We are a contract packing company. Our own workshop builds and repairs our line equipment. At several sites people still lift filled one-litre bottles into cartons by hand, which is tiring and limits the line. We need a guarded gantry cell that packs capped bottles into open cartons from above, as a top-loading case packer. We expect to build twelve a year.

Bottles arrive upright in single file from the rear. Empty cartons come in at the front with their flaps up, and full ones leave at the rear. Some flaps lean inward. Bottles must be set down, not dropped, and neither an emergency stop nor a power cut may let them fall. Operators change formats by hand. Our fitters must be able to replace worn parts from catalogue stock. The halls are dry, at 10 to 40 °C, and spilt product is wiped off.

| Item | Target or limit |
|---|---|
| Output | 5 full cartons a minute |
| Payload, one carton's bottles | 15 kg |
| Bottle | 90 mm across, 210 mm high, 48 mm cap |
| Later bottles, with change parts | down to 75 mm across |
| Carton | 12 bottles, 4 x 3; 302 x 394 mm, 330 mm high with flaps up |
| Neighbouring conveyors | bottles at 845 mm, cartons at 520 mm |
| Floor space, doors shut | 2.5 x 2.5 m |
| Height | 2.7 m |
| Mass, empty | 750 kg |
| Supply | 400 V three-phase, 16 A, 2.4 kW; air at 6 bar |
| Guarding | reach distances to ISO 13857 |
| Cost, built and wired | 60,000 euros |

# The design

Five cartons a minute gives me 12 s a carton. Fifteen kilograms over twelve bottles is 1.25 kg each. Bottles come in at 845 mm and cartons run at 520 mm, so the gantry must lift, cross and lower deep into a box.

**Twelve at once, on two axes**

I could pick each row of four as it arrives. One round trip is 235 mm up from the table, 445 mm across and 556 mm down, then back. At 900 and 1200 mm/s with ramps of 3.5 m/s² that takes 4.2 s. Three trips take 12.6 s before any gripping, which is too slow. So I collect three rows on a table and lift all twelve together.

A slat chain brings four bottles against a stop, and an air cylinder pushes them sideways onto a belt. Per row that is 360 mm at 239 mm/s, 200 mm out and back at 300 mm/s, and a side gate moving 40 mm twice at 200 mm/s: 3.2 s, or 9.7 s for three rows. The gantry works meanwhile.

Pattern and carton share one centre line, 547 mm behind the front. That saves a third servo axis, which the cost aim would feel. Moves between two fixed places get air cylinders for the same reason.

A fixed beam with a vertical ram would put the 16 kg lift drive on the carriage, raising the travelling mass from about 29 to 45 kg. I lift the whole beam instead and leave that drive under the roof. The beam can't run directly over the bottles, because its right-hand post would stand in the collating table. It runs along the front, and an arm reaches back 390 mm to the head. The price is 21 kg x 9.81 x 0.367 m = 76 N m of roll on the travel rail from head and bottles alone, shared by two blocks.

**Lifting the beam level**

Beam, carriage and head come to about 33 kg, so the loaded lift weighs 48 kg x 9.81 = 471 N. A 10:1 geared servo gives 33 N m on pulleys of 38.2 mm pitch radius, about 850 N. At 300 rpm and 240 mm a turn it could reach 1200 mm/s, and I use 900. Its 7 N m brake holds 7 x 10 / 0.0382 = 1.8 kN.

Two motors would need synchronising. One 25 mm shaft of 42CrMo4 carries both pulleys, with the motor near its middle. Even with the full rated torque going to one side, that half twists 0.3°, or 0.2 mm at the belt, so the beam stays level. The keyways are milled, and the shaft is zinc-plated with its seats masked.

The beam is a 45 x 90 slotted aluminium profile, standing upright. With 285 N in the middle of 1185 mm it sags about 0.1 mm. Arm and column are the same profile: sawn, tapped and joined with slot nuts, so one stock serves. Dowels reamed through each pair locate the arm's root and the head flange.

Travel is a 400 W servo through 5:1. Its 6 N m on a 19.1 mm radius gives 310 N and 1200 mm/s. A safety stop at 6 m/s² needs 29 x 6 = 174 N.

A welded frame isn't true enough for lift rails, and milling whole posts in the frame needs a very large machine. Each rail therefore sits on a 50 x 12 mm steel carrier, whose seat is milled after its tabs are welded on. Peelable shims under the tabs set the two rails parallel.

**Holding caps, and letting go**

The bottles touch, so only the caps are free. Each 40 mm silicone cup seals on 36 mm; at 85 kPa that is 86 N against a 12 N bottle. Sideways at 6 m/s², with the bottle's mass about 0.12 m below the cap, the tipping moment is 0.9 N m. The cup resists (86 - 12) x 0.018 = 1.3 N m. A turned PET bell round each cup centres a cap from 5 mm off and takes the side force. Stems slide 15 mm in acetal holders, to take up uneven heights.

A flow valve for each cup all but shuts when its bottle is missing, so one gap doesn't cost the other five on its circuit. The ejectors branch off before the dump valve, and their valves are normally open. A stop vents the cylinders and drops the lift brake, but the vacuum stays.

The head hangs on four necked pins with 120 N springs. If it strikes something it can rise 12 mm, and a sensor trips after 4. Two levers and two keyholes release the format part by hand.

**Getting past the flaps**

A frame above the carton comes down 25 mm on an air cylinder. Ten sloping fingers on its stainless leaves push leaning flaps upright. They reach in between the bottles' paths, with at least 2.5 mm each side. They catch edges leaning in up to 27 mm; how far yours lean has to be measured. A handwheel sets the height at 2 mm a turn.

**Conveyors and frame**

At twelve a year nothing earns tooling. The belt conveyors have routed 12 mm aluminium sides, which carry the bearing seats and take-up slots in one clamping, and folded 2 mm stainless beds. Four welded ribs keep the table's bed flat under the bottles. Bottle guides are laser-cut stainless, because product gets wiped off them. Whether a cloth gets under the belts is to be tried. The infeed chain runs on polyethylene strips fixed in the middle. At +20 K an end screw 700 mm away moves about 2.4 mm, and its slot allows 2.5.

The frame is 60 mm S235 tube, sawn, jig-drilled, welded and powder-coated. I keep the wall at 2.5 mm; 4 mm would add over half to the tube's weight and use up much of the mass margin. Thin walls take rivet nuts. Panes are routed 6 mm polycarbonate. A control cabinet beside the cell would take more floor, and one on an end would block a door, so it hangs at the rear above the bottle lane, where the floor is already used.

Motors, cylinders, rails, bearings, belts, chain and all controls are catalogue parts. The wear strips, return shoes, cup holders, bells and springs aren't yet: they need catalogue equivalents. The beam's leads run through a roof duct into a hanging cable chain of 140 mm radius. Only a 6 mm air tube and a 6 mm lead go on through the small 45 mm one to the head.

**Building and reaching it**

The base comes first, then the carton belt, table and height adjuster, placed while everything above is open. The upper frame is screwed on, then infeed, pusher, lift guides, centring frame, lift drive, beam and head. Cabinet and doors come last. Both end doors open 180°, the conveyor belts close with a lace and pin, and bolts under the lift idlers tension the lift belts.

**Check against the brief**

- Output: 9.7 s of motion against 12 s; to be tested with real bottles.
- Payload 15 kg: the drive has 850 N for 471 N at rest and 639 N at 3.5 m/s²; to be tested, because of the belt clamps named below.
- Bottle and carton heights: met, 845 and 520 mm.
- Carton: met, the bottles take 270 x 360 mm of its 296 x 388 mm inside.
- Set down, not dropped: met, the lift reaches the carton's floor with 84 mm to spare.
- Later bottles: to be tested. The row stop covers 68 to 94 mm, with a head, pusher plate, pusher bar and frame for each size. The carton's stop and clamp blocks are screwed on and suit one carton, so a smaller carton needs its own.
- Floor space: met, 2.26 x 2.26 m over door handle, signal tower, guide rods and tripod feet.
- Height: met, 2.41 m at the signal tower.
- Mass: about 570 kg by estimate; to be weighed.
- Power: ratings add up to 2.35 kW before motor losses, and past 2.4 kW with them. The lift uses only 639 N x 0.9 m/s = 575 W of its 1.1 kW, though; the draw is to be tested. Current: met, 13.4 A with both servos at peak and 0.6 A for the 24 V side, against 16 A. Air at 6 bar: met, all five cylinders are specified for it.
- Temperature: the wear strips have only 0.1 mm to spare at 40 °C, and polyethylene varies by more, so they need longer end slots; to be tested. Whether the 55 m³/h fan cools the drives has to be worked out.
- ISO 13857: missed. The inlet tunnel is 116 mm wide and its mouth lies 881 mm from the pusher, against 850 required. Its lower walls are cut back round the guide brackets, which leaves 809 mm there. That needs a filler piece. The 150 mm gaps between the base rails and the low rails are open too, and need panels. The 25 mm slots over the base's end rails need 850 mm, but the carton belt runs about 250 mm behind one of them, so they need strips. The leads pass the table pane through a hole of 95 x 55 mm, within 300 mm of the collating belt where 850 are required; it needs a plate that fits round them. The roof is open, and the upper lift pulleys turn only 95 mm below the top of its 2.3 m rails, within reach over them, so it needs panes. Two slots are left besides: 90 mm between the low rails and the floor, and 65 mm under the carton belt's tie bars. They need 850 mm too, and the belt's return run lies only 366 and 50 mm above them. How to close them round feet, legs and leads has to be worked out.
- Light curtains at the carton openings: missed at the normal ramp. A hand at 2 m/s (ISO 13855) covers the 350 mm from the front one to the head in 0.18 s; the lift stops in 0.9 / 3.5 = 0.26 s. It must brake harder, or they must stand further out.
- Bottles held in an emergency stop: to be tested.
- Bottles held in a power cut: missed. The travel has no brake, and if its drive went dead it could coast from 1.2 m/s into its 20 mm buffers. That is at least 1.2² / (2 x 0.02) = 36 m/s², far more than the cups hold. So the servo drives are set to brake as soon as the mains fail, on the energy that the moving masses give back, and a buffer module must keep the whole 24 V side alive meanwhile, safety relays included. Braking at 3.5 m/s² takes 1.2 / 3.5 = 0.34 s, and a module that feeds 20 A for 0.2 s would feed the cell's 7.5 A for about 0.5 s; that needs a test with the mains pulled. Losing the air supply would also drop the bottles, and a power cut stops the compressor too. So the ejectors need an air tank behind a non-return valve, big enough to feed both until someone has taken all twelve bottles off by hand; that is to be tested with the air shut off. Its volume has to be worked out from the ejectors' air use and that time, and a place found for it. I can't release the cell without both, nor without the guard pieces above and the longer belt clamps below, nor with the slots above open, nor while the lift stops too late for the light curtains.
- Cost: not costed; parts and hours must be priced against 60,000 euros before release. Two servo axes, air cylinders, welded tube and processes without dies or moulds serve it.

Other weak spots remain. From 900 mm/s the loaded lift needs about 16 mm to stop at its 1700 N peak, but the head has 8 mm left after its sensor trips, so it is protected only on a slow approach. It needs longer float pins and springs, with over 4 + 16 = 20 mm of stroke. The lower buffer sits 84 mm below packing depth, to leave room for shorter bottles, so a limit sensor alone guards a full carton. For these bottles the lower buffers need spacers. The lift belt clamps grip seven teeth and should hold about 1.6 kN against 1.3 kN on the heavier side, an estimate that needs a pull test. That is too little above operators who change the head by hand: the upper clamps, which carry the weight, must hold 2 x 1.3 = 2.6 kN in that test. Twelve teeth should give 1.6 x 12 / 7 = 2.7 kN. Their brackets have room for only one more tooth, so these must grow upward, and the upper limit sensor must move up with them. None of the parts I call for here is in the model yet: it still has the short upper clamps and brackets and the upper limit sensor in its old place, and it lacks the catalogue equivalents of the worn parts, the longer float pins, float springs and end slots, the buffer spacers, the air tank with its non-return valve, the buffer module, the filler piece, the panels, the strips, the plate round the leads, the roof panes and anything that closes the slots at the floor and under the carton belt.

design.py (build123d, millimetres) builds the pieces and their assembly, and ends with product, the parts list, where each made piece names the folder of its shop programs. Its other words: bodies: what moves as one, the first standing still; joins: how the copies of a body hold; joints: a tree, each at 0 in the pose drawn; stops: copies that meet at the end of a range; loops: pins that close a linkage; couples: gears, screws, belts and cables; springs: their two ends; cables: drawn only; order: each copy with the way it comes from, and how far; show: about six seconds of the product at work; carries: the load of its use; yearly: how many are made in a year; spec: the ratings, loads, sizes and flows of such a product; drives: what moves each axis; tools: tool points with their payload; tolerances: datums, sizes and fits that matter, by piece. Part 1 of 7:

FILE: design.py
"""Bottle handling gantry cell: a top-loading case packer with a two-axis belt gantry.

x runs along the long side, y away from the front, z up; the origin is on the floor under the front left corner.
These parts follow: sizes, features and standard parts, pieces, the fitting of the pieces in their order, and the product.
Screw holes are placed once, with their screws, and each piece drills those that fall on it.
"""
import math
from collections import defaultdict, namedtuple
from contextlib import contextmanager
from functools import cache

from build123d import *


# ==================== Sizes ====================

X, Y, Z = Vector(1, 0, 0), Vector(0, 1, 0), Vector(0, 0, 1)
BOTH = (-1, 1)

# Standard parts
PITCH = {3: 0.5, 4: 0.7, 5: 0.8, 6: 1, 8: 1.25, 10: 1.5, 12: 1.75, 16: 2}  # ISO 261 coarse
CLEARANCE = {3: 3.4, 4: 4.5, 5: 5.5, 6: 6.6, 8: 9, 10: 11, 12: 13}  # ISO 273
CAP_HEAD = {3: 5.5, 4: 7, 5: 8.5, 6: 10, 8: 13, 10: 16, 12: 18}  # ISO 4762
BUTTON_HEAD = {4: 7.6, 5: 9.5, 6: 10.5, 8: 14}  # ISO 7380
HEX_HEAD = {8: (15, 5.3)}  # ISO 4017: across the corners, and height
RIVET_NUT_HOLE = {4: 6, 5: 7, 6: 9, 8: 11}
BEARINGS = {"6001": (12, 28, 8, 17), "6002": (15, 32, 9, 20.4), "6201": (12, 32, 10, 18.4)}  # bore, outside, width, inner ring
PROFILE_W, PROFILE_H, SLOT_W, SLOT_LIP, SLOT_DEEP, CORE_D = 45, 90, 8.2, 4.5, 12.5, 6.8  # slot 8 profile
SLOT = PROFILE_W / 2
CORNER_CORE_D, CORNER_CORE, DOWEL_D, DOWEL_L = 5, (16, 38.5), 6, 20  # two corner cores are reamed for ISO 2338 dowels
SEAT_PRESS, JOURNAL_PRESS, SEAT_PLAY = 0.01, 0.01, 0.02  # M7, k6 and H7

# Materials and finishes
STEEL, STAINLESS, TURNED, ALU, ALU_SHEET = "mild steel S235", "stainless steel 304", "stainless steel 303", "aluminium 6061-T6", "aluminium 5052-H32"
EXTRUDED, POM = "aluminium 6063-T6", "acetal (POM)"
PAINT, BRUSHED, ANODISED = "#c9cacb paint", "stainless steel", "aluminium"
BLACK, RED, WHITE, GREY, YELLOW = "#161616 plastic", "#d8232a plastic", "#f4f4f6 plastic", "#8d949b plastic", "#f2d40c plastic"

# Frame
LENGTH, WIDTH, HEIGHT = 2100, 1100, 2300
POST, RAIL_H, GUARD, TUBE_R = 60, 50, 30, 4
WALL, GUARD_WALL = 2.5, 2
POST_TUBE, RAIL_TUBE, WIDE_TUBE = (POST, POST, WALL), (POST, RAIL_H, WALL), (100, RAIL_H, WALL)
GUARD_TUBE, WAIST_TUBE = (GUARD, GUARD, GUARD_WALL), (POST, GUARD, WALL)
ENDS, SIDES = (POST / 2, LENGTH - POST / 2), (POST / 2, WIDTH - POST / 2)  # centre lines of the posts
INNER_L, INNER_W = LENGTH - 2 * POST, WIDTH - 2 * POST
LEG_Z, LEG_PLATE, LOW_RAIL_Z, BASE_TOP, MID_LEG_X = 55, 20, 115, 340, 985
SHOE_T, CAP_T, ROOF_Z = 5, 3, HEIGHT - RAIL_H
PEDESTAL_X, PEDESTAL_TOP, DECK_T, COVER_T = (810, 1430), 640, 8, 1.5
PEDESTAL_L, DECK_Z = PEDESTAL_X[1] - PEDESTAL_X[0], PEDESTAL_TOP - DECK_T
PEDESTAL_LEGS = (PEDESTAL_X[0] + POST / 2, PEDESTAL_X[1] - POST / 2)
MID_POST_X, MID_SHOE_T, WAIST_TOP, ROOF_BAR_X = 1275, 10, 1110, 1640
BAY, FEED_BAY = (POST, MID_POST_X - POST / 2), (MID_POST_X + POST / 2, LENGTH - POST)  # the two front openings
REAR_RAIL_TOP, ARCH_X, ARCH_TOP, REAR_POST_X, REAR_STAY_X = 1210, (345, 635), 1390, 1235, 1415
REAR_LOW_Z, END_RAIL_Z = (460, 615), (380, 770)
ADJUSTER_X, INFEED_X = 145, 1562
TAB_W, TAB_T, TAB_HOLE, PANE_T, PANE_IN, PANE_GAP = 16, 5, 19, 6, 8, 3

# Lift: two AT10 belts on one shaft, 240 mm a turn
LIFT_RANGE, TRAVEL_RANGE, CLEAR_LIFT = (-470, 205), (-140, 560), 170
SHAFT_Y, SHAFT_Z, IDLER_Z = 85, 2165, 1171
Shaft = namedtuple("Shaft", "d key_w key_h keyway hub_way")  # DIN 6885 key, and the depths of its ways in shaft and hub
LIFT_SHAFT, INFEED_SHAFT = Shaft(25, 8, 7, 4, 3.3), Shaft(20, 6, 6, 3.5, 2.8)
LIFT_TEETH, LIFT_PITCH, LIFT_R, LIFT_BELT_W, LIFT_BELT_T, LIFT_WHEEL_W = 24, 10, 37.25, 32, 2.75, 40
BELT_IN, FORK_T, FORK_W = 102, 4, 60  # belt centre from its post
FORK_Z, LUG_T, DRAW_BOLTS = WAIST_TOP + 6, 8, 11  # two bolts under its axle draw each idler down and tension the belt
CARRIER_TAB_T, CARRIER_T, CARRIER_W, CARRIER_TOP, CARRIER_FOOT = 8, 12, 50, 2235, (380, 900)
CARRIER_TABS_Z = [405 + 270 * k for k in range(7)]
SHIM_T, SEAT_DEEP, SEAT_R = 1, 1, 9  # the rail seats are milled after welding, and shims under the tabs set them parallel
CARRIER_IN = SHIM_T + CARRIER_TAB_T + CARRIER_T  # the carrier's face from its post
SEAT_IN = CARRIER_IN - SEAT_DEEP
RAIL_W, RAIL_T, RAIL_PITCH, RAIL_END, RAIL_WEB = 20, 17.5, 60, 20, 9  # size 20 profile rail
BLOCK_H, BLOCK_W, BLOCK_L, BLOCK_HOLES, BLOCK_THREAD = 30, 44, 77, (36, 32), 6  # HGH20CA, with blind holes M5 x 6
LIFT_RAIL_TOP, LIFT_RAIL_L, TRAVEL_RAIL_X, TRAVEL_RAIL_L = 2090, (1360, 940), 240, 940
BRACKET, BRACKET_L, LIFT_BLOCKS = (100, 75, 10), 170, 45
CLAMP_T, LIFT_CLAMP, TRAVEL_CLAMP, LIFT_CLAMP_Z = 10, (70, 54), (80, 38), 38
GROOVE_FLANK = 30  # the flanks of AT10 and AT5 teeth lean 25 degrees; those of the clamps' grooves are a chamfer mill's
GEAR_X, GEAR_W, GEAR_TOP, MOTOR_OFFSET, KEY_L = 645, 90, 75, 108, 40
Flange = namedtuple("Flange", "name bore bolts hole foot height")  # two-bolt bearing units for M10
LIFT_FLANGE, INFEED_FLANGE = Flange("Lift bearing", LIFT_SHAFT.d, 99, 11.5, 14, 36), Flange("Flange bearing", INFEED_SHAFT.d, 90, 12, 11, 33)  # ISO 3228 size 205, and UCFL 204
SHAFT_X = (BAY[0] + SEAT_IN + 3, BAY[1] - SEAT_IN - 3)
LIFT_KEYS = [x - SHAFT_X[0] for x in (BAY[0] + BELT_IN, GEAR_X, BAY[1] - BELT_IN)]
TORQUE_W, TORQUE_Y, TORQUE_T, TORQUE_BOLTS_Y = 160, (20, 160), ROOF_Z - SHAFT_Z - GEAR_TOP, (78, 142)  # a plate welded under the roof rail
LIFT_SPACER, RIM_T = (17, 12.2), 2

# Beam and travel: one AT5 belt, 120 mm a turn
BEAM_X, BEAM_Z = (75, 1385), 1755
BEAM_FRONT = SHAFT_Y + LIFT_R + LIFT_BELT_T + BRACKET[2]
BEAM_Y, BEAM_BACK, BEAM_TOP, BEAM_UNDER = BEAM_FRONT + SLOT, BEAM_FRONT + PROFILE_W, BEAM_Z + PROFILE_W, BEAM_Z - PROFILE_W
BUFFER_D, BUFFER_H, BUFFER_IN, STOP_H = 25, 20, 33, 35
LIFT_STOP_Z = (BEAM_UNDER + LIFT_RANGE[0] - BUFFER_H, BEAM_TOP + LIFT_RANGE[1] + BUFFER_H)  # seats of the buffers
BUFFER_ARM_TUBE, BUFFER_ARM_X, BUFFER_ARM_Y = (40, 40, 3), FEED_BAY[0] + 20, (30, 175)
SENSOR_T, SENSOR_NOSE, SENSOR_TAIL, SENSOR_HOLES, SENSOR_GAP, MARKER_T = 12, 33.5, 6.5, 18, 2.5, 2
REFERENCE_AT = (BEAM_FRONT - MARKER_T - SENSOR_GAP - SENSOR_NOSE, 1885)  # the lift's reference sensor, which sees the beam's marker plate
LIMITS_Z = (1278, 2035)  # the limit sensors see the right lift bracket 6 past the packing depth and 10 before the upper buffer
TRAVEL_TEETH, TRAVEL_PITCH, TRAVEL_R, TRAVEL_BELT_W, TRAVEL_BELT_T, TRAVEL_WHEEL_W = 24, 5, 18.5, 16, 1.5, 22
TRAVEL_X, TRAVEL_Z, PLATE_T, MOTOR_PLATE_TOP = (195, 1280), 1841, 10, 1886
REDUCER_PILOT, REDUCER_BOLTS = 40, 52
AXLE_FOOT_D, FLAG_L, FLAG_T, LIMIT_RUN = 30, 100, 8, 90  # the travel's limit sensors see the flag this far before the buffers
CARRIAGE_W, CARRIAGE_T, CARRIAGE_DOWN, TRAVEL_BLOCKS, TIE_T = 200, 12, 50, 60, 8
CARRIAGE_Y, TIE_TOP = BEAM_BACK + BLOCK_H, TRAVEL_Z - TRAVEL_R - TRAVEL_BELT_T
ARM_Y, GUSSET_T, TRAVEL_STOP, REFERENCE_X, MARKER_X = (CARRIAGE_Y + CARRIAGE_T, 620), 8, (50, 50), 665, 1312

# Cable chains. start: the fixed end's pin; heading: from there toward the loop; runs: links before, in and after the loop
Chain = namedtuple("Chain", "name high wide pitch start heading axis runs")
LIFT_CHAIN_R, TRAVEL_CHAIN_R = 140, 45
LIFT_CHAIN = Chain("Lift chain", 38, 58, 2 * LIFT_CHAIN_R * math.tan(math.radians(9)), (1645, 224, 2180), -Z, Y, (12, 9, 6))
CHAIN_BRACKET_H = 255
TRAVEL_CHAIN = Chain("Travel chain", 20, 32, 2 * TRAVEL_CHAIN_R * math.tan(math.radians(18)), (1250, 330, 1904), -X, -Y, (27, 4, 3))
SHELF_T, HANGER_T = 4, 5
PACKER_T, PACKER_HOLES = ROOF_BAR_X + POST / 2 - LIFT_CHAIN.start[0] - LIFT_CHAIN.high / 2, 14

# Head: three rows of four
HEAD_X, HEAD_Y, CAP_TOP = 500, 547, 1120
BOTTLE_D, BOTTLE_H, CAP_D, CAP_H = 90, 210, 48, 22
BOTTLE_PITCH = BOTTLE_D  # the bottles are run against stops, and touch
ROW = [(k - 1.5) * BOTTLE_PITCH for k in range(4)]
PATTERN = [(i * BOTTLE_PITCH, y) for i in (-1, 0, 1) for y in ROW]
CUP_D, CUP_H, CUP_STROKE, STEM_D, COLLAR_H = 40, 14, 15, 8, 5
BELL_D, BELL_BORE, BELL_OVER, BELL_LEAD, BELL_ROOF, VALVE_L = 56, CAP_D + 0.6, 7, 3, 7, 15  # a bell takes the top of each cap
HOLDER_Z, HOLDER_NECK, HOLDER_H, HOLDER_ROOM, HOLDER_THREAD, CUP_PLATE_T = CAP_TOP + CUP_H + COLLAR_H, 14, 44, 28, (20, 1.5), 6
CUP_PLATE_Z = HOLDER_Z + HOLDER_NECK - CUP_PLATE_T
BELL_H = CUP_PLATE_Z - CAP_TOP + BELL_OVER
HEAD_PLATE_Z, FLOAT_GAP, FLOAT_STROKE, FLANGE_PLATE_T = 1220, 32, 12, 12
FLOAT_TOP = HEAD_PLATE_Z + 2 * PLATE_T
COLUMN_Z = FLOAT_TOP + FLOAT_GAP + FLANGE_PLATE_T
FLOAT_PINS = [(i * 65, j * 38) for i in BOTH for j in BOTH]
HEAD_FLANGE, FLOAT_PLATE_L, HEAD_LEVERS = (160, 110), 284, [(s * 38, -128) for s in BOTH]
KEYHOLES_Y, KEYHOLE_D, KEYHOLE_SLIDE, HANGER_D = (-90, 90), 15, 22, 8  # the format head hangs on two ISO 7379 screws in keyholes
PILLARS = [(i * BOTTLE_PITCH / 2, j * BOTTLE_PITCH) for i in BOTH for j in BOTH]
CUP_SPRING = {"wire": 0.8, "outer": 11, "active_coils": 8, "free_length": 36, "fitted_length": HOLDER_ROOM}
FLOAT_SPRING = {"wire": 2.5, "outer": 25, "active_coils": 4, "free_length": 48, "fitted_length": FLOAT_GAP}  # 120 N each: the loaded head stays seated to 8 m/s2
EJECTOR_Z, VACUUM_X = 1370, 90
FLOAT_PIN_D, FLOAT_NECK, STEM_BORE, HOLDER_BORE, HOLDER_RELIEF = 12, (9.5, 2, 5), 4.2, 13, (17.6, 3)  # the neck, the land above it and its cone

# Both flat belts
SIDE_T, FLAT_BELT_T, ROLLER_R, NOSE_R, STUB_COLLAR, BED_T, SHEET_T = 12, 2, 30, 15, 5, 2, 3
ROLLER_SEAT, JOURNAL_R = BEARINGS["6002"][1] + SEAT_PLAY, (BEARINGS["6002"][0] + JOURNAL_PRESS) / 2
ROLLER_WALL, STUB_SPIGOT, STUB_KEYWAY, JOURNAL_KEY = 3, 30, (30, 5, 3), 58  # the key's middle from the side plate's outer face
ROLLER_BORE, STUB_PRESS, CROWN = 55, 0.05, (0.5, 100)  # the stubs are pressed into the bored tube, whose ends taper to centre the belt
BEARING_FLOAT, SEAT_LEAD, BUSH_D, TORQUE_ARMS = 0.5, 0.5, 12, (48, 65)  # the bearing away from the gearmotor floats in its seat
TakeUp = namedtuple("TakeUp", "axle screw length")  # a roller's axle lies in slots, and a screw across each end draws it on
TAIL_TAKE_UP, SNUB_TAKE_UP, TAKE_UP = TakeUp(20, 6, 50), TakeUp(12, 5, 50), 10  # travel each way

# Carton belt and carton
CARTON_SIDES, CARTON_TOP, CARTON_NOSE, CARTON_ROLLERS, CARTON_LEG_T, TIE_BAR_Z = (225, 725), 520, -20, (15, 960), 10, 418
CARTON_LEG, CARTON_FOOT_SCREW = (50, 150, CARTON_LEG_T), 35  # an angle, whose foot is screwed down from above
CARTON_ROLLER_Z, CARTON_INNER, CARTON_MID = CARTON_TOP - FLAT_BELT_T - ROLLER_R, CARTON_SIDES[1] - CARTON_SIDES[0], sum(CARTON_SIDES) / 2
CARTON = (302, 394, 330)  # flaps upright
DROP = CAP_TOP - BOTTLE_H - CARTON_TOP - 4
CARTON_RODS_Y, CARTON_BRACKETS_Y = (-35, 1000), ((155, 660), (100, 880))
ROD_D, ROD_PITCH, PIN_D, PIN_UP, BRACKET_OUT, CLAMP_BACK, CARTON_PIN_Z = 10, 63, 12, 105, 36, 18, 592
GRIP_X, GRIP_STROKE, RISER_T, CARTON_SENSOR_Y, CARTON_STOP_Y = 720, 40, 40, 687, HEAD_Y + CARTON[1] / 2 + 25  # carton stop and clamp
GRIP_HOLES, YOKE_HOLES = (37, 16.5), 14
CARTON_PLAY, FOAM_T, FOAM_SQUEEZE, YOKE_X = 4, 8, 2.5, GRIP_X - GRIP_STROKE - 12  # the clamp presses the carton onto the left rods
CLAMP_SPARE = 6  # stroke left on a carton of full width, so that air at 2 bar sets the clamp's 60 N
CARTON_PAD_L, CARTON_STOP_L = YOKE_X + CLAMP_SPARE - HEAD_X - CARTON[0] / 2 - FOAM_T + FOAM_SQUEEZE, 45

# Collating table
TABLE_X, TABLE_SIDES, TABLE_Z, TABLE_TOP = (810, 1500), (217, 953), (705, 838), 845
TABLE_INNER, TABLE_MID, NOSE_Z = TABLE_SIDES[1] - TABLE_SIDES[0], sum(TABLE_SIDES) / 2, TABLE_TOP - FLAT_BELT_T - NOSE_R
TABLE_WHEELS = [(1480, NOSE_Z, NOSE_R), (832, NOSE_Z, NOSE_R), (918, 772, ROLLER_R), (970, 795, -NOSE_R - FLAT_BELT_T), (1394, 802, -NOSE_R - FLAT_BELT_T)]
BED_RIB, BED_RIB_L, BED_RIBS, BED_RIB_PITCH = (5, 16), TABLE_INNER - 24, 4, 170  # flat bars on edge keep the bed level under the bottles
TABLE_LEGS_X, KNOB_POSTS_X, BAR_D, BAR_FLAT, SCALE_ROD_Z, SCALE_ROD_L = (850, 1390), (960, 1258), 25, 8.5, 878, 285
LEG_FOOT_D, LEG_FOOT_SCREWS, TABLE_LEG_Z = 70, (16, 20), PEDESTAL_TOP + PLATE_T
LEG_FLAT, POST_FLAT = (TABLE_Z[0] - TABLE_LEG_Z, TABLE_Z[0] - TABLE_LEG_Z + 36), (0, 32)
TICKS, TICK = range(95, SCALE_ROD_L - 20, 10), (1, 0.6)  # width and depth
LANE = len(ROW) * BOTTLE_PITCH + 3
GUIDE_Y, GUIDE_Z, GUIDE_WINDOWS, TRACKING_X = [HEAD_Y + s * LANE / 2 for s in BOTH], (855, 965), (1095, 1235), 1302
PICK_X = TABLE_X[0] + BOTTLE_D / 2 + BOTTLE_PITCH

# Infeed and pusher
INFEED_Y, INFEED_Z, INFEED_INNER, INFEED_T = (50, 2135), (688, 750, 841), 92, 6
SPROCKET_Y, SLAT_W, SLAT_PITCH, SLAT_T, SLAT_RIB = (135, 2030), 82.5, 38.1, 4, 8
SPROCKET_TEETH, TEETH_A_LINK = 21, 2  # a series 820 sprocket is double-cut: the chain's hinges lie in every second gap
KNUCKLE_R, KNUCKLE_PLAY, TOOTH_FLANK = 4.6, 0.2, 20  # the hinge's radius, its play in the gap, and the flank's angle
LINK_ANGLE = 360 * TEETH_A_LINK / SPROCKET_TEETH
SPROCKET_PITCH_R = SLAT_PITCH / 2 / math.sin(math.radians(LINK_ANGLE / 2))
SPROCKET_R = round(SPROCKET_PITCH_R - KNUCKLE_R)  # under the hinges, on sprocket and return wheel
SPROCKET_Z, INFEED_OUT = TABLE_TOP - SLAT_T - SLAT_RIB - SPROCKET_R, INFEED_INNER / 2 + INFEED_T
SPACER_D, SPACER_RODS = 20, [(y, 800) for y in (383, 840, 1295, 1750)]
RETURN_SHOES_Y, RETURN_Z, RETURN_R, RETURN_SHOE = (300, 900, 1400, 1890), 772, 60, (22, 20)  # height and thickness; the slack sags between the shoes
TRANSFER_GAP, FLARE = 34, (15, 30, 40)  # the transfer plate's edge from the tail shaft; the guide rods' ends: angle, radius and length
GATE_L, GATE_DEEP, GATE_GAP, GATE_BRACKET_T = 356, 87, 0.5, 8  # the dead plate rises as the row's side gate
GATE_CYLINDER_Z, STRIP_SCREWS_Y, STRIP_SCREW_Z = TABLE_TOP - GATE_DEEP - 12, (403, 1103, 1762), INFEED_Z[2] - 12
STRIP_Y, INFEED_RODS_Y, INFEED_BRACKETS_Y, INFEED_PIN_Z = (230, 1935), (745, 2085), (1000, 1572, 1845), 900
STRIP_W, STRIP_H, STRIP_SLIDE = 23, 20, 2.5  # a wear strip is fixed by its middle screw and grows both ways in slots
BEARER_T, BEARER_H, BEARER_IN, BEARER_SUNK, BEARER_PLAY = 4, 42, 16, 4, 0.4  # its groove lies on a bearer that is threaded on the spacers
STAND_D, STAND_WALL, SOCKET_BASE, TRIPOD_R, TRIPOD_TURN, TRIPOD_TUBE_Z = 48.3, 2, 22, 235, 15, 55
DRIVE_SHAFT_X, INFEED_GEAR_OUT = (INFEED_X - INFEED_OUT - INFEED_FLANGE.height, INFEED_X + 172), 80
INFEED_KEYS = [x - DRIVE_SHAFT_X[0] for x in (INFEED_X, INFEED_X + INFEED_OUT + INFEED_GEAR_OUT)]
ROW_STOP_DOWN = 28  # its slot under the chain's top: the lever's stud passes below the wear strip, which grows past it
ROW_STOP_Y, PUSHER_X, PUSHER_STROKE, PUSHER_Z, PUSHER_BAR_T = HEAD_Y + ROW[0] - BOTTLE_D / 2, INFEED_X + BOTTLE_D / 2 + 2, 200, (862, 968), 16
CYLINDER_X, CYLINDER_Z, PUSHER_SHELF_Z = PUSHER_X + INFEED_T + PUSHER_BAR_T, 872, 820
QUEUE_Y = [*(HEAD_Y + ROW[0] + k * BOTTLE_PITCH for k in range(4, 9)), 1372, 1535]
QUEUE_SENSOR_Y, PUSHER_HALF, PUSHER_BAR_L, SPOT_FACE = 1060, len(ROW) * BOTTLE_PITCH / 2 - 3, 320, (16, 2)  # the pusher ends 3 short of the fifth bottle
PUSHER_BAR_UP, PUSHER_PIN_Y, PUSHER_PIN_HOLE = 20, 110, DOWEL_D + 0.2  # the plate hangs on two pins, by a hole and a slot
BACK_OFF = 2 * BOTTLE_PITCH + 10
STANDING = {f"row bottle {k + 1}": (INFEED_X, HEAD_Y + y, -X, PUSHER_STROKE) for k, y in enumerate(ROW)}
STANDING |= {f"table bottle {k + 1}": (PICK_X + x, HEAD_Y + y, X, BACK_OFF) for k, (x, y) in enumerate(reversed(PATTERN[len(ROW):]))}

# Centring frame and its height adjuster
CENTRING_Z, CENTRING_Y, CENTRING_STROKE, ADJUSTER_RANGE = 925, (115, 800), 25, (-35, 75)
FUNNEL, FUNNEL_RIM, FUNNEL_T, LEAF_DROP, LEAF_IN, LEAF_T = (330, 422), 30, 8, 105, 28, 1
FINGER_W, FINGER_IN, FINGER_DROP, FINGER_ROOT = 18, 16, 19, 10  # the leaves' fingers enter 27 inside the carton's wall
EAR_W, FRAME_PIN, FRAME_PIN_Y = 65, (16, 12), 192  # two pins on the arm locate each format's frame
SPINDLE_Y, ADJUSTER_RODS, BRIDGE_Z, ADJUSTER_T, SLIDER_Z, SLIDER_T, SLIDER_FRONT, LIFTER_Y = 415, 63, 680, 20, 510, 40, 88, 535
SPINDLE_D, SPINDLE_L, SPINDLE_END_D, SPINDLE_ENDS, SLIDER_BORE = 16, BRIDGE_Z - BASE_TOP - ADJUSTER_T - 0.3, 12, (18, 80), BAR_D + 0.2

# Guards: where the tabs of panes and hatches stand; doors
HIGH_TABS_Z, MID_TABS_Z, HATCH_TABS_Z = (2160, 1838, 1516), (706, 980), (385, 537)
BAY_TABS_X, FEED_TABS_X, LOW_TABS_X, HATCH_TABS_X = (470, 815, 1160), (1405, 1935), (1492, 1935), (920, 1120, 1320)
LOW_TAB_Z, STRIP_TAB_X, REAR_TABS_X, INLET_TABS_X = 385, 160, (560, 1000), (1725, 1935)
DECK_TAB, DECK_TABS_X = (25, 40, TAB_T), (850, 1165)
STRIP_END, CARTON_GATE, EXIT_X, OVER_BELT, OVER_FOOT = 185, (766, 900), (300, 700), CARTON_TOP + 5, BASE_TOP + 22  # the corners of the cartons' openings in the panes
BELT_LEGS_X, BELT_FOOT_X = (198, 752), 158  # the panes clear the carton belt's legs
GATE_CURTAIN, GATE_CURTAINS_Z, CURTAIN_HOLES, CURTAIN_OFF = (15, 20, 240), (430, 670), (10, 40, 200), 15  # light curtains watch both carton openings
EXIT_CURTAIN, EXIT_CURTAIN_HOLES = (15, 20, 480), (34, 74)
TUNNEL_X, TUNNEL_Y, TUNNEL_Z, TUNNEL_T = [INFEED_X + s * (INFEED_OUT + PACKER_T) for s in BOTH], (WIDTH + 1, 1605), (780, 1070), 4
PANE_WASHER_D, PANE_WASHER_T, PANE_HOLE, PANE_SCREWS = 20, 1.5, 7.8, {"Pane screw": 12, "Long pane screw": 16}
SIDE_COVER_Y, SIDE_COVER_SCREWS = (25, 1035), [(y, z) for y in (110, 550, 990) for z in (BASE_TOP - 20, DECK_Z - 28)]
DECK_HOLE, TUBE_HOLE, VALVES_AT, VALVE_PITCH = (1320, 1005), (860, 420), (1230, 840), 24  # the valves hang in the pedestal
DECK_HOLE_D, TUBE_HOLE_D, AIR_UNIT_AT = 50, 60, Vector(915, WIDTH, DECK_Z - RAIL_H / 2)  # the air is shut off and set outside, at the rear
DOOR_GAP, HINGE_T, HINGES_Z, HANDLE_Z, HANDLE_PITCH = 3, 6, (900, 1510, 2120), 1507, 108
DOOR_Y, DOOR_Z = (POST + DOOR_GAP, WIDTH - POST - DOOR_GAP), (END_RAIL_Z[1] + GUARD / 2 + DOOR_GAP, ROOF_Z - DOOR_GAP)
CLIPS_Y, CLIPS_Z, CLIP_L, CLIP_CAP = (163, 550, 937), (955, 1272, 1745, 2067), 18, 6

# Cabinet and ducts
CABINET_X, CABINET_Y, CABINET_Z, CABINET_T, CABINET_LIP = (1250, LENGTH), (WIDTH, 1420), (1185, HEIGHT), 2, 40
CABINET_W, CABINET_D, CABINET_H = (b - a for a, b in (CABINET_X, CABINET_Y, CABINET_Z))
CABINET_MID = sum(CABINET_Y) / 2
PANEL_Z, PANEL, SWITCH_Z, BUTTON_Z, BUTTONS_Y, TOWER_Z, TOWER_OUT, TIER_H = 1369, (235, 142), 1503, 1258, (1163, 1211, 1261, 1322), 2245, 75, 54
VENTS_Z, VENT = (1330, 2170), 125
BOARD_X, BOARD_Z, BOARD_OFF, BOARD_T = (1320, 2020), (1230, 2250), 23, 2.5  # mounting plate and all on it
BOARD_FACE = WIDTH + CABINET_T + BOARD_OFF + BOARD_T
DIN_Z, TRUNKING_Z, DIN_L, DRIVES_Z = (2140, 1910, 1340), (2025, 1795, 1450), 600, 1625
DUCT_X, DUCT_Y, DUCT_W, DUCT_H, DUCT_SCREWS_Y = 1635, (50, 1410), 120, 88, (170, 555, 940, 1325)
RISER_TUBE, RISER_AT, RISER_Z = (120, 80, 2), (1320, WIDTH + 42), 720
LIFT_OUTLET, MAINS_INLET, DROP_HOLE, POST_HOLE = (1595, 110), (1950, 1330), 36, 8
ROOF_HOLE, FLOOR_WINDOW, OUTLET_WINDOW = 66, (100, 52, 12), (20, 46, 10)
MAGNET_T, LOCK_X, LOCKS_Z, LOCK_DEEP = 8, CABINET_X[0] + 92, (1445, 2040), 18
DOOR_WINDOW, GASKET_W, GASKET_SQUEEZE = (62, CABINET_W - 76, 25, CABINET_H - 25), 10, 1  # the rebate behind the cabinet's door
DOOR_SENSOR_AT = Vector(LENGTH - GUARD - MAGNET_T - 12, WIDTH - POST, HANDLE_Z + 130)

# Cables and air tubes
SERVO_LEAD, POWER_LEAD, SIGNAL_LEAD, AIR_TUBE = "#e0731c plastic", "black rubber", "#8d949b plastic", "#c4ccd4 plastic"
EARTH_LEAD, EARTH_LANE, LUG_L = "#8fb81e plastic", 18, 22
DUCK_L, DUCK_DEEP, DUCK_CLIPS = 30, 7, 75  # where a buffer lands on the beam, a lead ducks into the slot
CABLE_BEND = 3.2  # radius, in diameters

# ==================== Features and standard parts ====================

PIECES, HOLES = {}, defaultdict(list)
Bore = namedtuple("Bore", "at way d depth pitch")  # a hole in a piece's own coordinates; with a pitch it is tapped to that depth


def title(function):
    return function.__name__.removeprefix("make_").replace("_", " ").capitalize()


def made(material, finish, **more):
    """Lists a piece that the shop makes."""
    def listed(function):
        PIECES[title(function)] = {"folder": function.__name__.removeprefix("make_"), "material": material, "finish": finish, **more}
        return cache(function)
    return listed


def bought(sold_as, finish, grams=None, material=None, **more):
    """Lists a bought part."""
    def listed(function):
        PIECES[title(function)] = {k: v for k, v in {"bought": sold_as, "finish": finish, "grams": grams, "material": material, **more}.items() if v}
        return cache(function)
    return listed


def thread(d, start, end, male=True, pitch=None):
    """A thread along the piece's z."""
    return {"male": male, "d": d, "pitch": pitch or PITCH[d], "from": [0, 0, start], "to": [0, 0, end]}


def plane(at=(0, 0, 0), z=Z, x=None):
    return Plane(origin=at, z_dir=z, x_dir=x or (Y if abs(z.X) > 0.9 else X))


def polar(r, degrees):
    return r * math.cos(math.radians(degrees)), r * math.sin(math.radians(degrees))


def outline(*corners):
    """A sketch through corners (x, y) or (x, y, radius)."""
    points, runs = [Vector(c[0], c[1]) for c in corners], []
    for k, (corner, p) in enumerate(zip(corners, points)):
        r = corner[2] if len(corner) > 2 else 0
        back, on = (points[k - 1] - p).normalized(), (points[(k + 1) % len(points)] - p).normalized()
        half = math.radians(back.get_angle(on)) / 2
        runs.append([p + back * (r / math.tan(half)), p + (back + on).normalized() * (r / math.sin(half) - r), p + on * (r / math.tan(half))] if r else [p])
    with BuildSketch() as sketch:
        with BuildLine():
            for k, run in enumerate(runs):
                if (runs[k - 1][-1] - run[0]).length > 1e-6:
                    Line(runs[k - 1][-1], run[0])
                if len(run) > 1:
                    ThreePointArc(*run)
        make_face()
    return sketch.sketch


def oblong(x0, x1, y0, y1, r=0):
    return outline((x0, y0, r), (x1, y0, r), (x1, y1, r), (x0, y1, r))


def centred(w, h, r=0, x=0, y=0):
    return oblong(x - w / 2, x + w / 2, y - h / 2, y + h / 2, r)


def disc(d, x=0, y=0):
    with BuildSketch() as sketch:
        with Locations((x, y)):
            Circle(d / 2)
    return sketch.sketch


def hexagon(corners):
    return outline(*(polar(corners / 2, 60 * k) for k in range(6)))


def folded(t, *corners, radius=None):
    """The section of a folded sheet; the metal lies to the left of the line through the corners."""
    r, points = radius or (t if t < 3 else 1.5 * t), [Vector(*c) for c in corners]
    ways = [(b - a).normalized() for a, b in zip(points, points[1:])]
    near, far = [], []
    for p, before, after in zip(points, [ways[0], *ways], [*ways, ways[-1]]):
        q, turn = p + Z.cross(before + after) * (t / (1 + before.dot(after))), before.cross(after).Z
        radii = (0, 0) if abs(turn) < 1e-9 else (r + t, r) if turn > 0 else (r, r + t)
        near.append((p.X, p.Y, radii[0]))
        far.append((q.X, q.Y, radii[1]))
    return outline(*near, *far[::-1])


def wrap(wheels, out=0):
    """The area inside a line that runs anticlockwise round wheels (x, y, r); a wheel with a negative r presses from outside."""
    spans = []
    for (x0, y0, r0), (x1, y1, r1) in zip(wheels, [*wheels[1:], wheels[0]]):
        angle = math.degrees(math.atan2(y1 - y0, x1 - x0) - math.acos((r0 - r1) / math.hypot(x1 - x0, y1 - y0)))
        spans.append((Vector(x0, y0) + Vector(*polar(r0 + out, angle)), Vector(x1, y1) + Vector(*polar(r1 + out, angle))))
    with BuildSketch() as sketch:
        with BuildLine():
            for (a, b), (c, _) in zip(spans, [*spans[1:], spans[0]]):
                Line(a, b)
                TangentArc(b, c, tangent=b - a)
        make_face()
    return sketch.sketch


def pad(sketch, start, end, z=Z, mode=Mode.ADD):
    """Extrudes a sketch from start to end along z. Along X the sketch is (y, z); along -Y it is (x, z)."""
    extrude(plane(z * start, z) * sketch, amount=end - start, dir=z, mode=mode)


def pocket(sketch, start, end, z=Z):
    pad(sketch, start, end, z, Mode.SUBTRACT)


def spin(*corners, at=(0, 0, 0), z=Z, mode=Mode.ADD):
    """Revolves corners (radius, height) about z."""
    revolve(plane(at, z).location * (Plane.XZ * outline(*corners)), axis=Axis(at, z), mode=mode)


def tap_drill(hole):
    """Diameter and full depth of the drill under a tap."""
    return round(hole.d - hole.pitch + 0.01, 1), hole.depth + 2 * hole.pitch


def drill(name):
    """Cuts the piece's clearance holes, counterbores and tapped holes."""
    tools = []
    for hole in HOLES[name]:
        corners = [(0, 0), (hole.d / 2, 0), (hole.d / 2, hole.depth), (0, hole.depth)]
        if hole.pitch and "folder" in PIECES[name]:
            core, deep = tap_drill(hole)
            corners[3:] = [(core / 2, hole.depth), (core / 2, deep), (0, deep + 0.3 * core)]
        section = Face(Wire.make_polygon([(r, 0, h) for r, h in corners]))
        tools.append(plane(hole.at, Vector(hole.way), Plane((0, 0, 0), z_dir=hole.way).x_dir) * Solid.revolve(section, 360, Axis.Z))
    if tools:
        add(tools, mode=Mode.SUBTRACT)


def prism(name, sketch, length, *windows):
    """A plate, bar or tube: one outline from z = 0 to length, its windows and its screw holes."""
    with BuildPart() as part:
        pad(sketch, 0, length)
        for window in windows:
            pocket(window, 0, length)
        drill(name)
    return part.part


def tube(name, section, length):
    w, h, wall = section
    return prism(name, centred(w, h, TUBE_R), length, centred(w - 2 * wall, h - 2 * wall, TUBE_R - wall))


def round_piece(name, *corners):
    """A turned piece: one section revolved about z, and its screw holes."""
    with BuildPart() as part:
        spin(*corners)
        drill(name)
    return part.part


def sleeve(name, outside, bore, length):
    return prism(name, disc(outside), length, disc(bore))


def belt(wheels, thickness, width):
    with BuildPart() as part:
        pad(wrap(wheels, thickness), -width / 2, width / 2)
        pocket(wrap(wheels), -width / 2, width / 2)
    return part.part


@cache
def make_screw(kind, d, length):
    with BuildPart() as part:
        tip = [(0, -length), (0.4 * d, -length), (d / 2, 0.1 * d - length), (d / 2, 0)]
        if kind == "Cap":
            r, top, key = CAP_HEAD[d] / 2, d, 0.8 * d
            spin(*tip, (r, 0), (r, 0.9 * d), (0.9 * r, d), (0, d))
        elif kind == "Button":
            r, top, key = BUTTON_HEAD[d] / 2, 0.55 * d, 0.6 * d
            spin(*tip, (r, 0), (r, 0.16 * d), (0.42 * d, top), (0, top))
        else:
            top, key = 0, d / 2
            spin(*tip, (0, 0))
        if kind == "Hex":
            pad(hexagon(HEX_HEAD[d][0]), 0, HEX_HEAD[d][1])
        else:
            with BuildSketch(Plane.XY.offset(top)):
                RegularPolygon(key / 2, 6, major_radius=False)
            extrude(amount=-0.4 * d, mode=Mode.SUBTRACT)
    return part.part


@cache
def make_bearing_ring(size, inner):
    bore, outside, width, race = BEARINGS[size]
    return sleeve("", race, bore, width) if inner else sleeve("", outside, race + 0.1, width)


@cache
def make_slot_nut(d):
    return prism("", centred(16, 13), 6, disc(d))


@cache
def make_dowel(d, length):
    r = d / 2
    return round_piece("", (0, 0), (r - 0.3, 0), (r, 1), (r, length - 1), (r - 0.3, length), (0, length))


@cache
def make_rivet_nut(d, wall):
    """As set, with its shank upset behind the wall."""
    r, start, end = RIVET_NUT_HOLE[d] / 2, wall + 1, wall + 2 + d
    head = [(r - 0.7, -0.04), (r + 0.5, -0.04), (r + 0.5, 0), (r, 0)]  # the thin head sinks in all but flush; only what stands proud is drawn
    return round_piece("", *head, (r, wall), (r + 1.5, wall), (r + 1.5, wall + 2), (r, wall + 2), (r, end), (d / 2, end), (d / 2, start), (r - 0.7, start))


# ==================== Pieces ====================

# ---- Frame

FOOT = "levelling foot M16 x 100, pad 80"


@bought(FOOT, BLACK, 70, "PA6")
def make_foot_pad():
    return round_piece("Foot pad", (0, 0), (40, 0), (40, 6, 3), (14, 18), (0, 18))


@bought(FOOT, BRUSHED, 170, STAINLESS, threads=[thread(16, 32, 120)])
def make_foot_stem():
    with BuildPart() as part:
        pad(disc(16), 18, 120)
        with BuildSketch(Plane.XY.offset(18)):
            RegularPolygon(8.5, 6, major_radius=False)
        extrude(amount=12)
    return part.part


@bought("ISO4035 M16", None)
def make_foot_nut():
    return prism("Foot nut", hexagon(27.7), 8, disc(16))


@made(STEEL, PAINT)
def make_corner_leg():
    return tube("Corner leg", POST_TUBE, BASE_TOP - LEG_Z - LEG_PLATE)


@made(STEEL, PAINT)
def make_middle_leg():
    return tube("Middle leg", POST_TUBE, BASE_TOP - RAIL_H - LEG_Z - LEG_PLATE)


@made(STEEL, PAINT)
def make_base_rail():
    return tube("Base rail", RAIL_TUBE, INNER_L)


@made(STEEL, PAINT)
def make_short_low_rail():
    return tube("Short low rail", RAIL_TUBE, MID_LEG_X - ENDS[0] - POST)


@made(STEEL, PAINT)
def make_long_low_rail():
    return tube("Long low rail", RAIL_TUBE, ENDS[1] - MID_LEG_X - POST)


@made(STEEL, PAINT)
def make_cross_rail():
    return tube("Cross rail", RAIL_TUBE, INNER_W)


@made(STEEL, PAINT)
def make_base_end_rail():
    return tube("Base end rail", RAIL_TUBE, INNER_W)


@made(STEEL, PAINT)
def make_adjuster_bearer():
    return tube("Adjuster bearer", RAIL_TUBE, INNER_W)


@made(STEEL, PAINT)
def make_infeed_bearer():
    return tube("Infeed bearer", WIDE_TUBE, INNER_W)


@made(STEEL, PAINT)
def make_pedestal_sill():
    return tube("Pedestal sill", RAIL_TUBE, INNER_W)


@made(STEEL, PAINT)
def make_pedestal_leg():
    return tube("Pedestal leg", POST_TUBE, DECK_Z - RAIL_H - BASE_TOP)


@made(STEEL, PAINT)
def make_pedestal_rail():
    return tube("Pedestal rail", RAIL_TUBE, PEDESTAL_L - 2 * CAP_T)


@made(STEEL, PAINT)
def make_pedestal_cross_rail():
    return tube("Pedestal cross rail", RAIL_TUBE, INNER_W)


@made(STEEL, PAINT)
def make_guide_post():
    return tube("Guide post", POST_TUBE, HEIGHT - CAP_T - BASE_TOP - SHOE_T)


@made(STEEL, PAINT)
def make_hinge_post():
    return tube("Hinge post", POST_TUBE, HEIGHT - CAP_T - BASE_TOP - SHOE_T)


@made(STEEL, PAINT)
def make_cabinet_post():
    return tube("Cabinet post", POST_TUBE, HEIGHT - CAP_T - BASE_TOP - SHOE_T)


@made(STEEL, PAINT)
def make_middle_post():
    return tube("Middle post", POST_TUBE, ROOF_Z - PEDESTAL_TOP - MID_SHOE_T)


@made(STEEL, PAINT)
def make_front_roof_rail():
    return tube("Front roof rail", RAIL_TUBE, INNER_L)


@made(STEEL, PAINT)
def make_rear_roof_rail():
    return tube("Rear roof rail", RAIL_TUBE, INNER_L)


@made(STEEL, PAINT)
def make_duct_bearer():
    return tube("Duct bearer", RAIL_TUBE, INNER_W)


@made(STEEL, PAINT)
def make_waist_rail():
    return tube("Waist rail", WAIST_TUBE, BAY[1] - BAY[0])


@made(STEEL, PAINT)
def make_front_guard_rail():
    return tube("Front guard rail", GUARD_TUBE, FEED_BAY[1] - FEED_BAY[0])


@made(STEEL, PAINT)
def make_end_guard_rail():
    return tube("End guard rail", GUARD_TUBE, INNER_W)


@made(STEEL, PAINT)
def make_short_rear_rail():
    return tube("Short rear rail", GUARD_TUBE, ARCH_X[0] + GUARD - POST)


@made(STEEL, PAINT)
def make_long_rear_rail():
    return tube("Long rear rail", GUARD_TUBE, LENGTH - POST - ARCH_X[1] + GUARD)


@made(STEEL, PAINT)
def make_arch_side():
    return tube("Arch side", GUARD_TUBE, ARCH_TOP - GUARD - REAR_RAIL_TOP)


@made(STEEL, PAINT)
def make_arch_top():
    return tube("Arch top", GUARD_TUBE, ARCH_X[1] - ARCH_X[0])


@made(STEEL, PAINT)
def make_rear_post():
    return tube("Rear post", WAIST_TUBE, ROOF_Z - REAR_RAIL_TOP)


@made(STEEL, PAINT)
def make_rear_stay():
    return tube("Rear stay", GUARD_TUBE, REAR_RAIL_TOP - GUARD - PEDESTAL_TOP)


@made(STEEL, PAINT)
def make_low_rear_rail():
    return tube("Low rear rail", GUARD_TUBE, LENGTH - POST - PEDESTAL_X[1] - 1)


@made(STEEL, PAINT)
def make_buffer_arm():
    return tube("Buffer arm", BUFFER_ARM_TUBE, BUFFER_ARM_Y[1] - BUFFER_ARM_Y[0])


@made(STEEL, PAINT)
def make_leg_plate():
    return prism("Leg plate", centred(POST, POST, TUBE_R), LEG_PLATE)


@made(STEEL, PAINT)
def make_post_shoe():
    return prism("Post shoe", oblong(-POST / 2, POST / 2, -POST / 2, 82, TUBE_R), SHOE_T, disc(20))


@made(STEEL, PAINT)
def make_middle_shoe():
    return prism("Middle shoe", centred(2 * POST + 10, POST, 15), MID_SHOE_T, disc(20))


@made(STEEL, PAINT)
def make_post_cap():
    return prism("Post cap", centred(POST, POST, TUBE_R), CAP_T)


@made(STEEL, PAINT)
def make_rail_cap():
    return prism("Rail cap", centred(POST, RAIL_H, TUBE_R), CAP_T)


@made(STEEL, PAINT)
def make_guard_cap():
    return prism("Guard cap", centred(GUARD, GUARD, TUBE_R), CAP_T)


@made(STEEL, PAINT)
def make_pane_tab():
    r = TAB_W / 2
    return prism("Pane tab", outline((0, -r), (TAB_HOLE + r, -r, r), (TAB_HOLE + r, r, r), (0, r)), TAB_T)


@made(STEEL, PAINT)
def make_tension_lug():
    return prism("Tension lug", oblong(-30, 30, 24 - SHAFT_Y, 18, 6), LUG_T)


@made(STEEL, PAINT)
def make_rail_flange():
    return prism("Rail flange", outline((-9, -40, 5), (28, -40, 5), (28, 40, 5), (-9, 40, 5), (-9, GUARD / 2), (GUARD / 2, GUARD / 2), (GUARD / 2, -GUARD / 2), (-9, -GUARD / 2)), TAB_T)


@made(EXTRUDED, ANODISED)
def make_deck_tab():
    return angle_bar("Deck tab", DECK_TAB, TAB_W)


@made(ALU_SHEET, ANODISED)
def make_pedestal_top():
    return prism("Pedestal top", oblong(0, PEDESTAL_L, 0, WIDTH, 3), DECK_T, disc(DECK_HOLE_D, DECK_HOLE[0] - PEDESTAL_X[0], DECK_HOLE[1]))

# ---- Lift


def profile_section():
    """Corners of the 45 x 90 profile's outline and of its void."""
    half = [(SLOT_W / 2, 0), (SLOT_W / 2, SLOT_LIP), (10, SLOT_LIP), (10, 7.5), (5, SLOT_DEEP)]
    slot = [(-u, v) for u, v in half] + half[::-1]
    w, h = PROFILE_W / 2, PROFILE_H / 2
    side = [*((u, v - h) for u, v in slot), (w - 1.5, -h), (w, 1.5 - h), *((w - v, s * SLOT + u) for s in BOTH for u, v in slot), (w, h - 1.5), (w - 1.5, h)]
    middle = [(w - 3, -9.5), (w - 3, 9.5), (13, 9.5), (7, 15.5)]
    return side + [(-x, -y) for x, y in side], middle + [(-x, -y) for x, y in middle]


CORES = [(CORE_D, 0, s * SLOT) for s in BOTH] + [(CORNER_CORE_D, i * CORNER_CORE[0], j * CORNER_CORE[1]) for i in BOTH for j in BOTH]


def profile(name, length):
    skin, void = profile_section()
    return prism(name, outline(*skin), length, outline(*void), *(disc(*core) for core in CORES))


def angle_bar(name, section, length):
    w, h, t = section
    with BuildPart() as part:
        pad(outline((0, 0), (w, 0), (w, t), (t, t), (t, h), (0, h)), -length / 2, length / 2)
        drill(name)
    return part.part


def rail_holes(length):
    return list(range(RAIL_END, length, RAIL_PITCH))


def guide_rail(length):
    with BuildPart() as part:
        half = [(RAIL_W / 2, 0), (RAIL_W / 2, 6), (7.5, 8), (7.5, 11), (RAIL_W / 2, 13), (RAIL_W / 2, RAIL_T)]
        pad(outline(*half, *((-y, z) for y, z in half[::-1])), 0, length, X)
        with Locations(*((x, 0, RAIL_T) for x in rail_holes(length))):
            CounterBoreHole(3, 4.75, RAIL_T - RAIL_WEB)
    return part.part


def toothed_pulley(name, teeth, r, width, hole, hub=None):
    """A flanged pulley with trapezoidal gaps."""
    with BuildPart() as part:
        turn, deep = 360 / teeth, r / 15
        pad(outline(*(polar(r - down * deep, (k + share) * turn) for k in range(teeth) for share, down in ((-0.15, 0), (0.15, 0), (0.25, 1), (0.75, 1)))), 2 - width / 2, width / 2 - 2)
        for s in BOTH:
            pad(disc(2 * r + 6), s * (width / 2 - 1) - 1, s * (width / 2 - 1) + 1)
        if hub:
            pad(disc(hub[0]), width / 2, width / 2 + hub[1])
        for sketch in hole:
            pocket(sketch, -width, 2 * width)
        drill(name)
    return part.part


def idler(name, r, width, size):
    """A flanged wheel with a bearing seat in each face."""
    _, outside, deep, _ = BEARINGS[size]
    seat = (outside - SEAT_PRESS) / 2
    half = [(outside / 2 - 1.5, width / 2 - deep), (seat, width / 2 - deep), (seat, width / 2 - 0.5), (seat + 0.5, width / 2), (r + 3, width / 2), (r + 3, width / 2 - RIM_T), (r, width / 2 - RIM_T)]
    return round_piece(name, *half, *((x, -z) for x, z in half[::-1]))


def clamp_grooves(size, pitch):
    """Count, floor and depth of the grooves for a belt's teeth: AT10 is 5 wide at the tip and 2.5 high, AT5 2.5 and 1.2."""
    return size[0] // pitch + 1, pitch / 2, pitch / 4


def belt_clamp(name, size, pitch):
    """A plate whose grooves take the teeth of a belt's end. It starts and ends in the middle of a groove."""
    count, floor, depth = clamp_grooves(size, pitch)
    mouth = floor + 2 * depth * math.tan(math.radians(GROOVE_FLANK))
    groove = outline((-floor / 2, -depth), (floor / 2, -depth), (mouth / 2, 0), (-mouth / 2, 0))
    with BuildPart() as part:
        pad(centred(*size, 2), 0, CLAMP_T)
        with BuildSketch(Plane.XZ):
            with Locations((0, CLAMP_T)), GridLocations(pitch, 0, count, 1):
                add(groove)
        extrude(amount=size[1], both=True, mode=Mode.SUBTRACT)
        drill(name)
    return part.part


def keyed_shaft(name, shaft, length, keys):
    """Ground h6 bar with DIN 6885 keyways."""
    with BuildPart() as part:
        r = shaft.d / 2
        spin((0, 0), (r - 1, 0), (r, 1), (r, length - 1), (r - 1, length), (0, length))
        for z in keys:
            pocket(centred(shaft.key_w, KEY_L, shaft.key_w / 2, 0, z), r - shaft.keyway, r, X)
        drill(name)
    return part.part


def hub_keyway(shaft):
    return oblong(0, shaft.d / 2 + shaft.hub_way, -shaft.key_w / 2, shaft.key_w / 2)


def parallel_key(name, shaft):
    return prism(name, centred(KEY_L, shaft.key_w, shaft.key_w / 2), shaft.key_h)


def rail_seat(k):
    """The seat of a lift rail in (y, z) of its carrier; the rail lies against the wall at -y."""
    top = LIFT_RAIL_TOP - CARRIER_FOOT[k]
    return oblong(-RAIL_W / 2, RAIL_W / 2 + 2, top - LIFT_RAIL_L[k] - SEAT_R, top + SEAT_R, SEAT_R)


def rail_carrier(name, k):
    with BuildPart() as part:
        pad(centred(CARRIER_T, CARRIER_W), 0, CARRIER_TOP - CARRIER_FOOT[k])
        pocket(rail_seat(k), CARRIER_T / 2 - SEAT_DEEP, CARRIER_T / 2, X)
        drill(name)
    return part.part


@made(STEEL, PAINT)
def make_long_carrier():
    return rail_carrier("Long carrier", 0)


@made(STEEL, PAINT)
def make_short_carrier():
    return rail_carrier("Short carrier", 1)


@made(STEEL, PAINT)
def make_carrier_tab():
    return prism("Carrier tab", oblong(-15, 65, -20, 20, 3), CARRIER_TAB_T, centred(32, 7, 3.5, 7))


@bought("laminated shim 42 x 40 x 1.5, slotted, peels by 0.05", BRUSHED, 11, STAINLESS)
def make_carrier_shim():
    return prism("Carrier shim", oblong(-15, 27, -20, 20, 3), SHIM_T, centred(32, 7, 3.5, 7))  # drawn as peeled


@bought("profile rail guide size 20, HGR20 rail and HGH20CA block", "steel", 3000, "steel")
def make_long_guide_rail():
    return guide_rail(LIFT_RAIL_L[0])


@bought("profile rail guide size 20, HGR20 rail and HGH20CA block", "steel", 2080, "steel")
def make_guide_rail():
    return guide_rail(TRAVEL_RAIL_L)


@bought("profile rail guide size 20, HGR20 rail and HGH20CA block", "steel", 300, "steel")
def make_guide_block():
    with BuildPart() as part:
        pad(centred(51, BLOCK_W), 4.6, BLOCK_H)
        pad(centred(BLOCK_L, BLOCK_W - 2), 4.6, BLOCK_H - 1)
        half = [(10.05, 0), (10.05, 6.03), (7.55, 8.03), (7.55, 10.97), (10.05, 12.97), (10.05, RAIL_T + 0.05)]
        pocket(outline(*half, *((-y, z) for y, z in half[::-1])), -BLOCK_L, BLOCK_L, X)
        drill("Guide block")
    return part.part


@made("alloy steel 42CrMo4", "zinc steel")
def make_lift_shaft():
    return keyed_shaft("Lift shaft", LIFT_SHAFT, SHAFT_X[1] - SHAFT_X[0], LIFT_KEYS)


@bought("parallel key DIN 6885 A 8 x 7 x 40", "steel", 17, "steel")
def make_lift_key():
    return parallel_key("Lift key", LIFT_SHAFT)


@bought("parallel key DIN 6885 A 6 x 6 x 40", "steel", 11, "steel")
def make_long_key():
    return parallel_key("Long key", INFEED_SHAFT)


def bearing_housing(flange):
    r, ear, top = flange.bore / 2, flange.bolts / 2, flange.height - 9
    with BuildPart() as part:
        pad(wrap([(-ear, 0, 12), (0, -1, r + 19), (ear, 0, 12), (0, 1, r + 19)]), 0, flange.foot)
        spin((0, flange.foot), (r + 18, flange.foot), (r + 17, top, 3), (0, top))
        spin((0, 0), (r + 5.05, 0), (r + 5.05, 7.95), (r + 9.05, 7.95), (r + 9.05, 20.05), (r + 5.05, 20.05), (r + 5.05, top), (0, top), mode=Mode.SUBTRACT)
        drill(f"{flange.name} housing")
    return part.part


def bearing_insert(flange):
    r = flange.bore / 2
    return round_piece(f"{flange.name} insert", (r, 2), (r + 5, 2), (r + 5, 8), (r + 9, 8), (r + 9, 20), (r + 5, 20), (r + 5, flange.height), (r, flange.height))


FLANGE_BEARING, LIFT_BEARING = "flange ball bearing unit UCFL204, 20 mm bore, sealed", "oval flange ball bearing unit ISO 3228 size 205, 25 mm bore, for M10, sealed"


@bought(FLANGE_BEARING, "#d5d6d8 paint", 330, "cast iron")
def make_flange_bearing_housing():
    return bearing_housing(INFEED_FLANGE)


@bought(FLANGE_BEARING, "steel", 120, "steel")
def make_flange_bearing_insert():
    return bearing_insert(INFEED_FLANGE)


@bought(LIFT_BEARING, "#d5d6d8 paint", 440, "cast iron")
def make_lift_bearing_housing():
    return bearing_housing(LIFT_FLANGE)


@bought(LIFT_BEARING, "steel", 170, "steel")
def make_lift_bearing_insert():
    return bearing_insert(LIFT_FLANGE)


@bought("timing pulley AT10, 24 teeth, for a 32 mm belt, bore 25 with its keyway timed to a tooth", "#a9abad paint", 450, "aluminium")
def make_lift_pulley():
    return toothed_pulley("Lift pulley", LIFT_TEETH, LIFT_R, LIFT_WHEEL_W, [disc(LIFT_SHAFT.d), hub_keyway(LIFT_SHAFT)], (48, 16))


@bought("toothed belt 32 AT10, polyurethane with steel cords", "#9b9d9f plastic", 430, "TPU")
def make_lift_belt():
    return belt([(0, 0, LIFT_R), (0, SHAFT_Z - IDLER_Z, LIFT_R)], LIFT_BELT_T, LIFT_BELT_W)  # teeth and ends left off


LIFT_DRIVE = "parallel-shaft servo gearmotor 400 V 1.1 kW 3000 rpm, gearbox 10:1, 33 N m output, hollow shaft 25, absolute encoder, 24 V spring brake 7 N m"


@bought(LIFT_DRIVE, "#c3c9cf paint", 5600, "aluminium")
def make_lift_gearbox():
    with BuildPart() as part:
        w = GEAR_W / 2
        pad(outline((-62, -60, 6), (70, -60, 20), (175, -45, 45), (175, 68, 45), (70, GEAR_TOP), (-62, GEAR_TOP, 6)), -w, w)
        pad(disc(56), -w - 3, w + 3)
        for y in (-18, 12, 42):  # ribs
            pad(oblong(75, 160, y - 3, y + 3, 3), w, w + 5)
        with Locations(Plane.XY.offset(w)), Locations((-52, -50), (-52, 65), (58, -48), (58, 65)):
            Hole(4, 10)
        spin((0, -w - 3), (20.05, -w - 3), (20.05, -20.05), (30.05, -20.05), (30.05, 20.05), (20.05, 20.05), (20.05, w + 3), (0, w + 3), mode=Mode.SUBTRACT)
        with Locations(Plane.XY.offset(w)), PolarLocations(45, 6, 30):
            Hole(4, 10)
        with Locations(plane((-62, 5, 0), -X)), GridLocations(56, 60, 2, 2):
            Hole(6, 10)
        drill("Lift gearbox")
    return part.part


@bought(LIFT_DRIVE, "#cfd2d4 paint", 9500, "aluminium")
def make_lift_motor():
    with BuildPart() as part:
        w, axis = -GEAR_W / 2, (MOTOR_OFFSET, 0, 0)
        spin((0, w), (60, w), (60, w - 25), (54, w - 25), (54, w - 200), (67, w - 200), (67, w - 405, 18), (0, w - 405), at=axis)
        with BuildSketch(Plane.XY.offset(w - 200)):
            with Locations(axis), PolarLocations(59, 24):
                Rectangle(14, 4)
        extrude(amount=170)
        pad(oblong(MOTOR_OFFSET + 50, MOTOR_OFFSET + 135, -38, 45, 8), w - 150, w - 40)  # terminal box
    return part.part


@bought(LIFT_DRIVE, "steel", 900, "steel")
def make_lift_output():
    with BuildPart() as part:
        w = GEAR_W / 2 + 6
        spin((LIFT_SHAFT.d / 2, -w), (20, -w), (20, -20), (30, -20), (30, 20), (20, 20), (20, w + 10), (LIFT_SHAFT.d / 2, w + 10))
        pocket(hub_keyway(LIFT_SHAFT), -w, w + 10)
        drill("Lift output")
    return part.part


@made(STEEL, PAINT)
def make_torque_bracket():
    w, (near, far) = TORQUE_W / 2, TORQUE_Y
    half = [(w, near, 5), (w, POST + 10, 10), (GEAR_W / 2, far, 10)]
    return prism("Torque bracket", outline(*half, *((-x, y, r) for x, y, r in half[::-1])), TORQUE_T)


@made(STAINLESS, BRUSHED)
def make_idler_fork():
    with BuildPart() as part:
        w, up = FORK_W / 2 + FORK_T, IDLER_Z - FORK_Z
        pad(folded(FORK_T, (-w, up + 30), (-w, 0), (w, 0), (w, up + 30)), -30, 65, -Y)
        pad(outline((-65, 0), (14, 0), (14, 14), (22, 30, 10), (22, up + 22, 16), (-15, up + 22, 16), (-65, 28, 6)), -w, w, X, Mode.INTERSECT)
        drill("Idler fork")
    return part.part


@made(ALU, ANODISED)
def make_lift_idler():
    return idler("Lift idler", LIFT_R, LIFT_WHEEL_W, "6201")


@made(TURNED, BRUSHED)
def make_idler_spacer():
    return sleeve("Idler spacer", *LIFT_SPACER, (FORK_W - LIFT_WHEEL_W) / 2)


@made(TURNED, BRUSHED)
def make_idler_sleeve():
    return sleeve("Idler sleeve", *LIFT_SPACER, LIFT_WHEEL_W - 2 * BEARINGS["6201"][2])
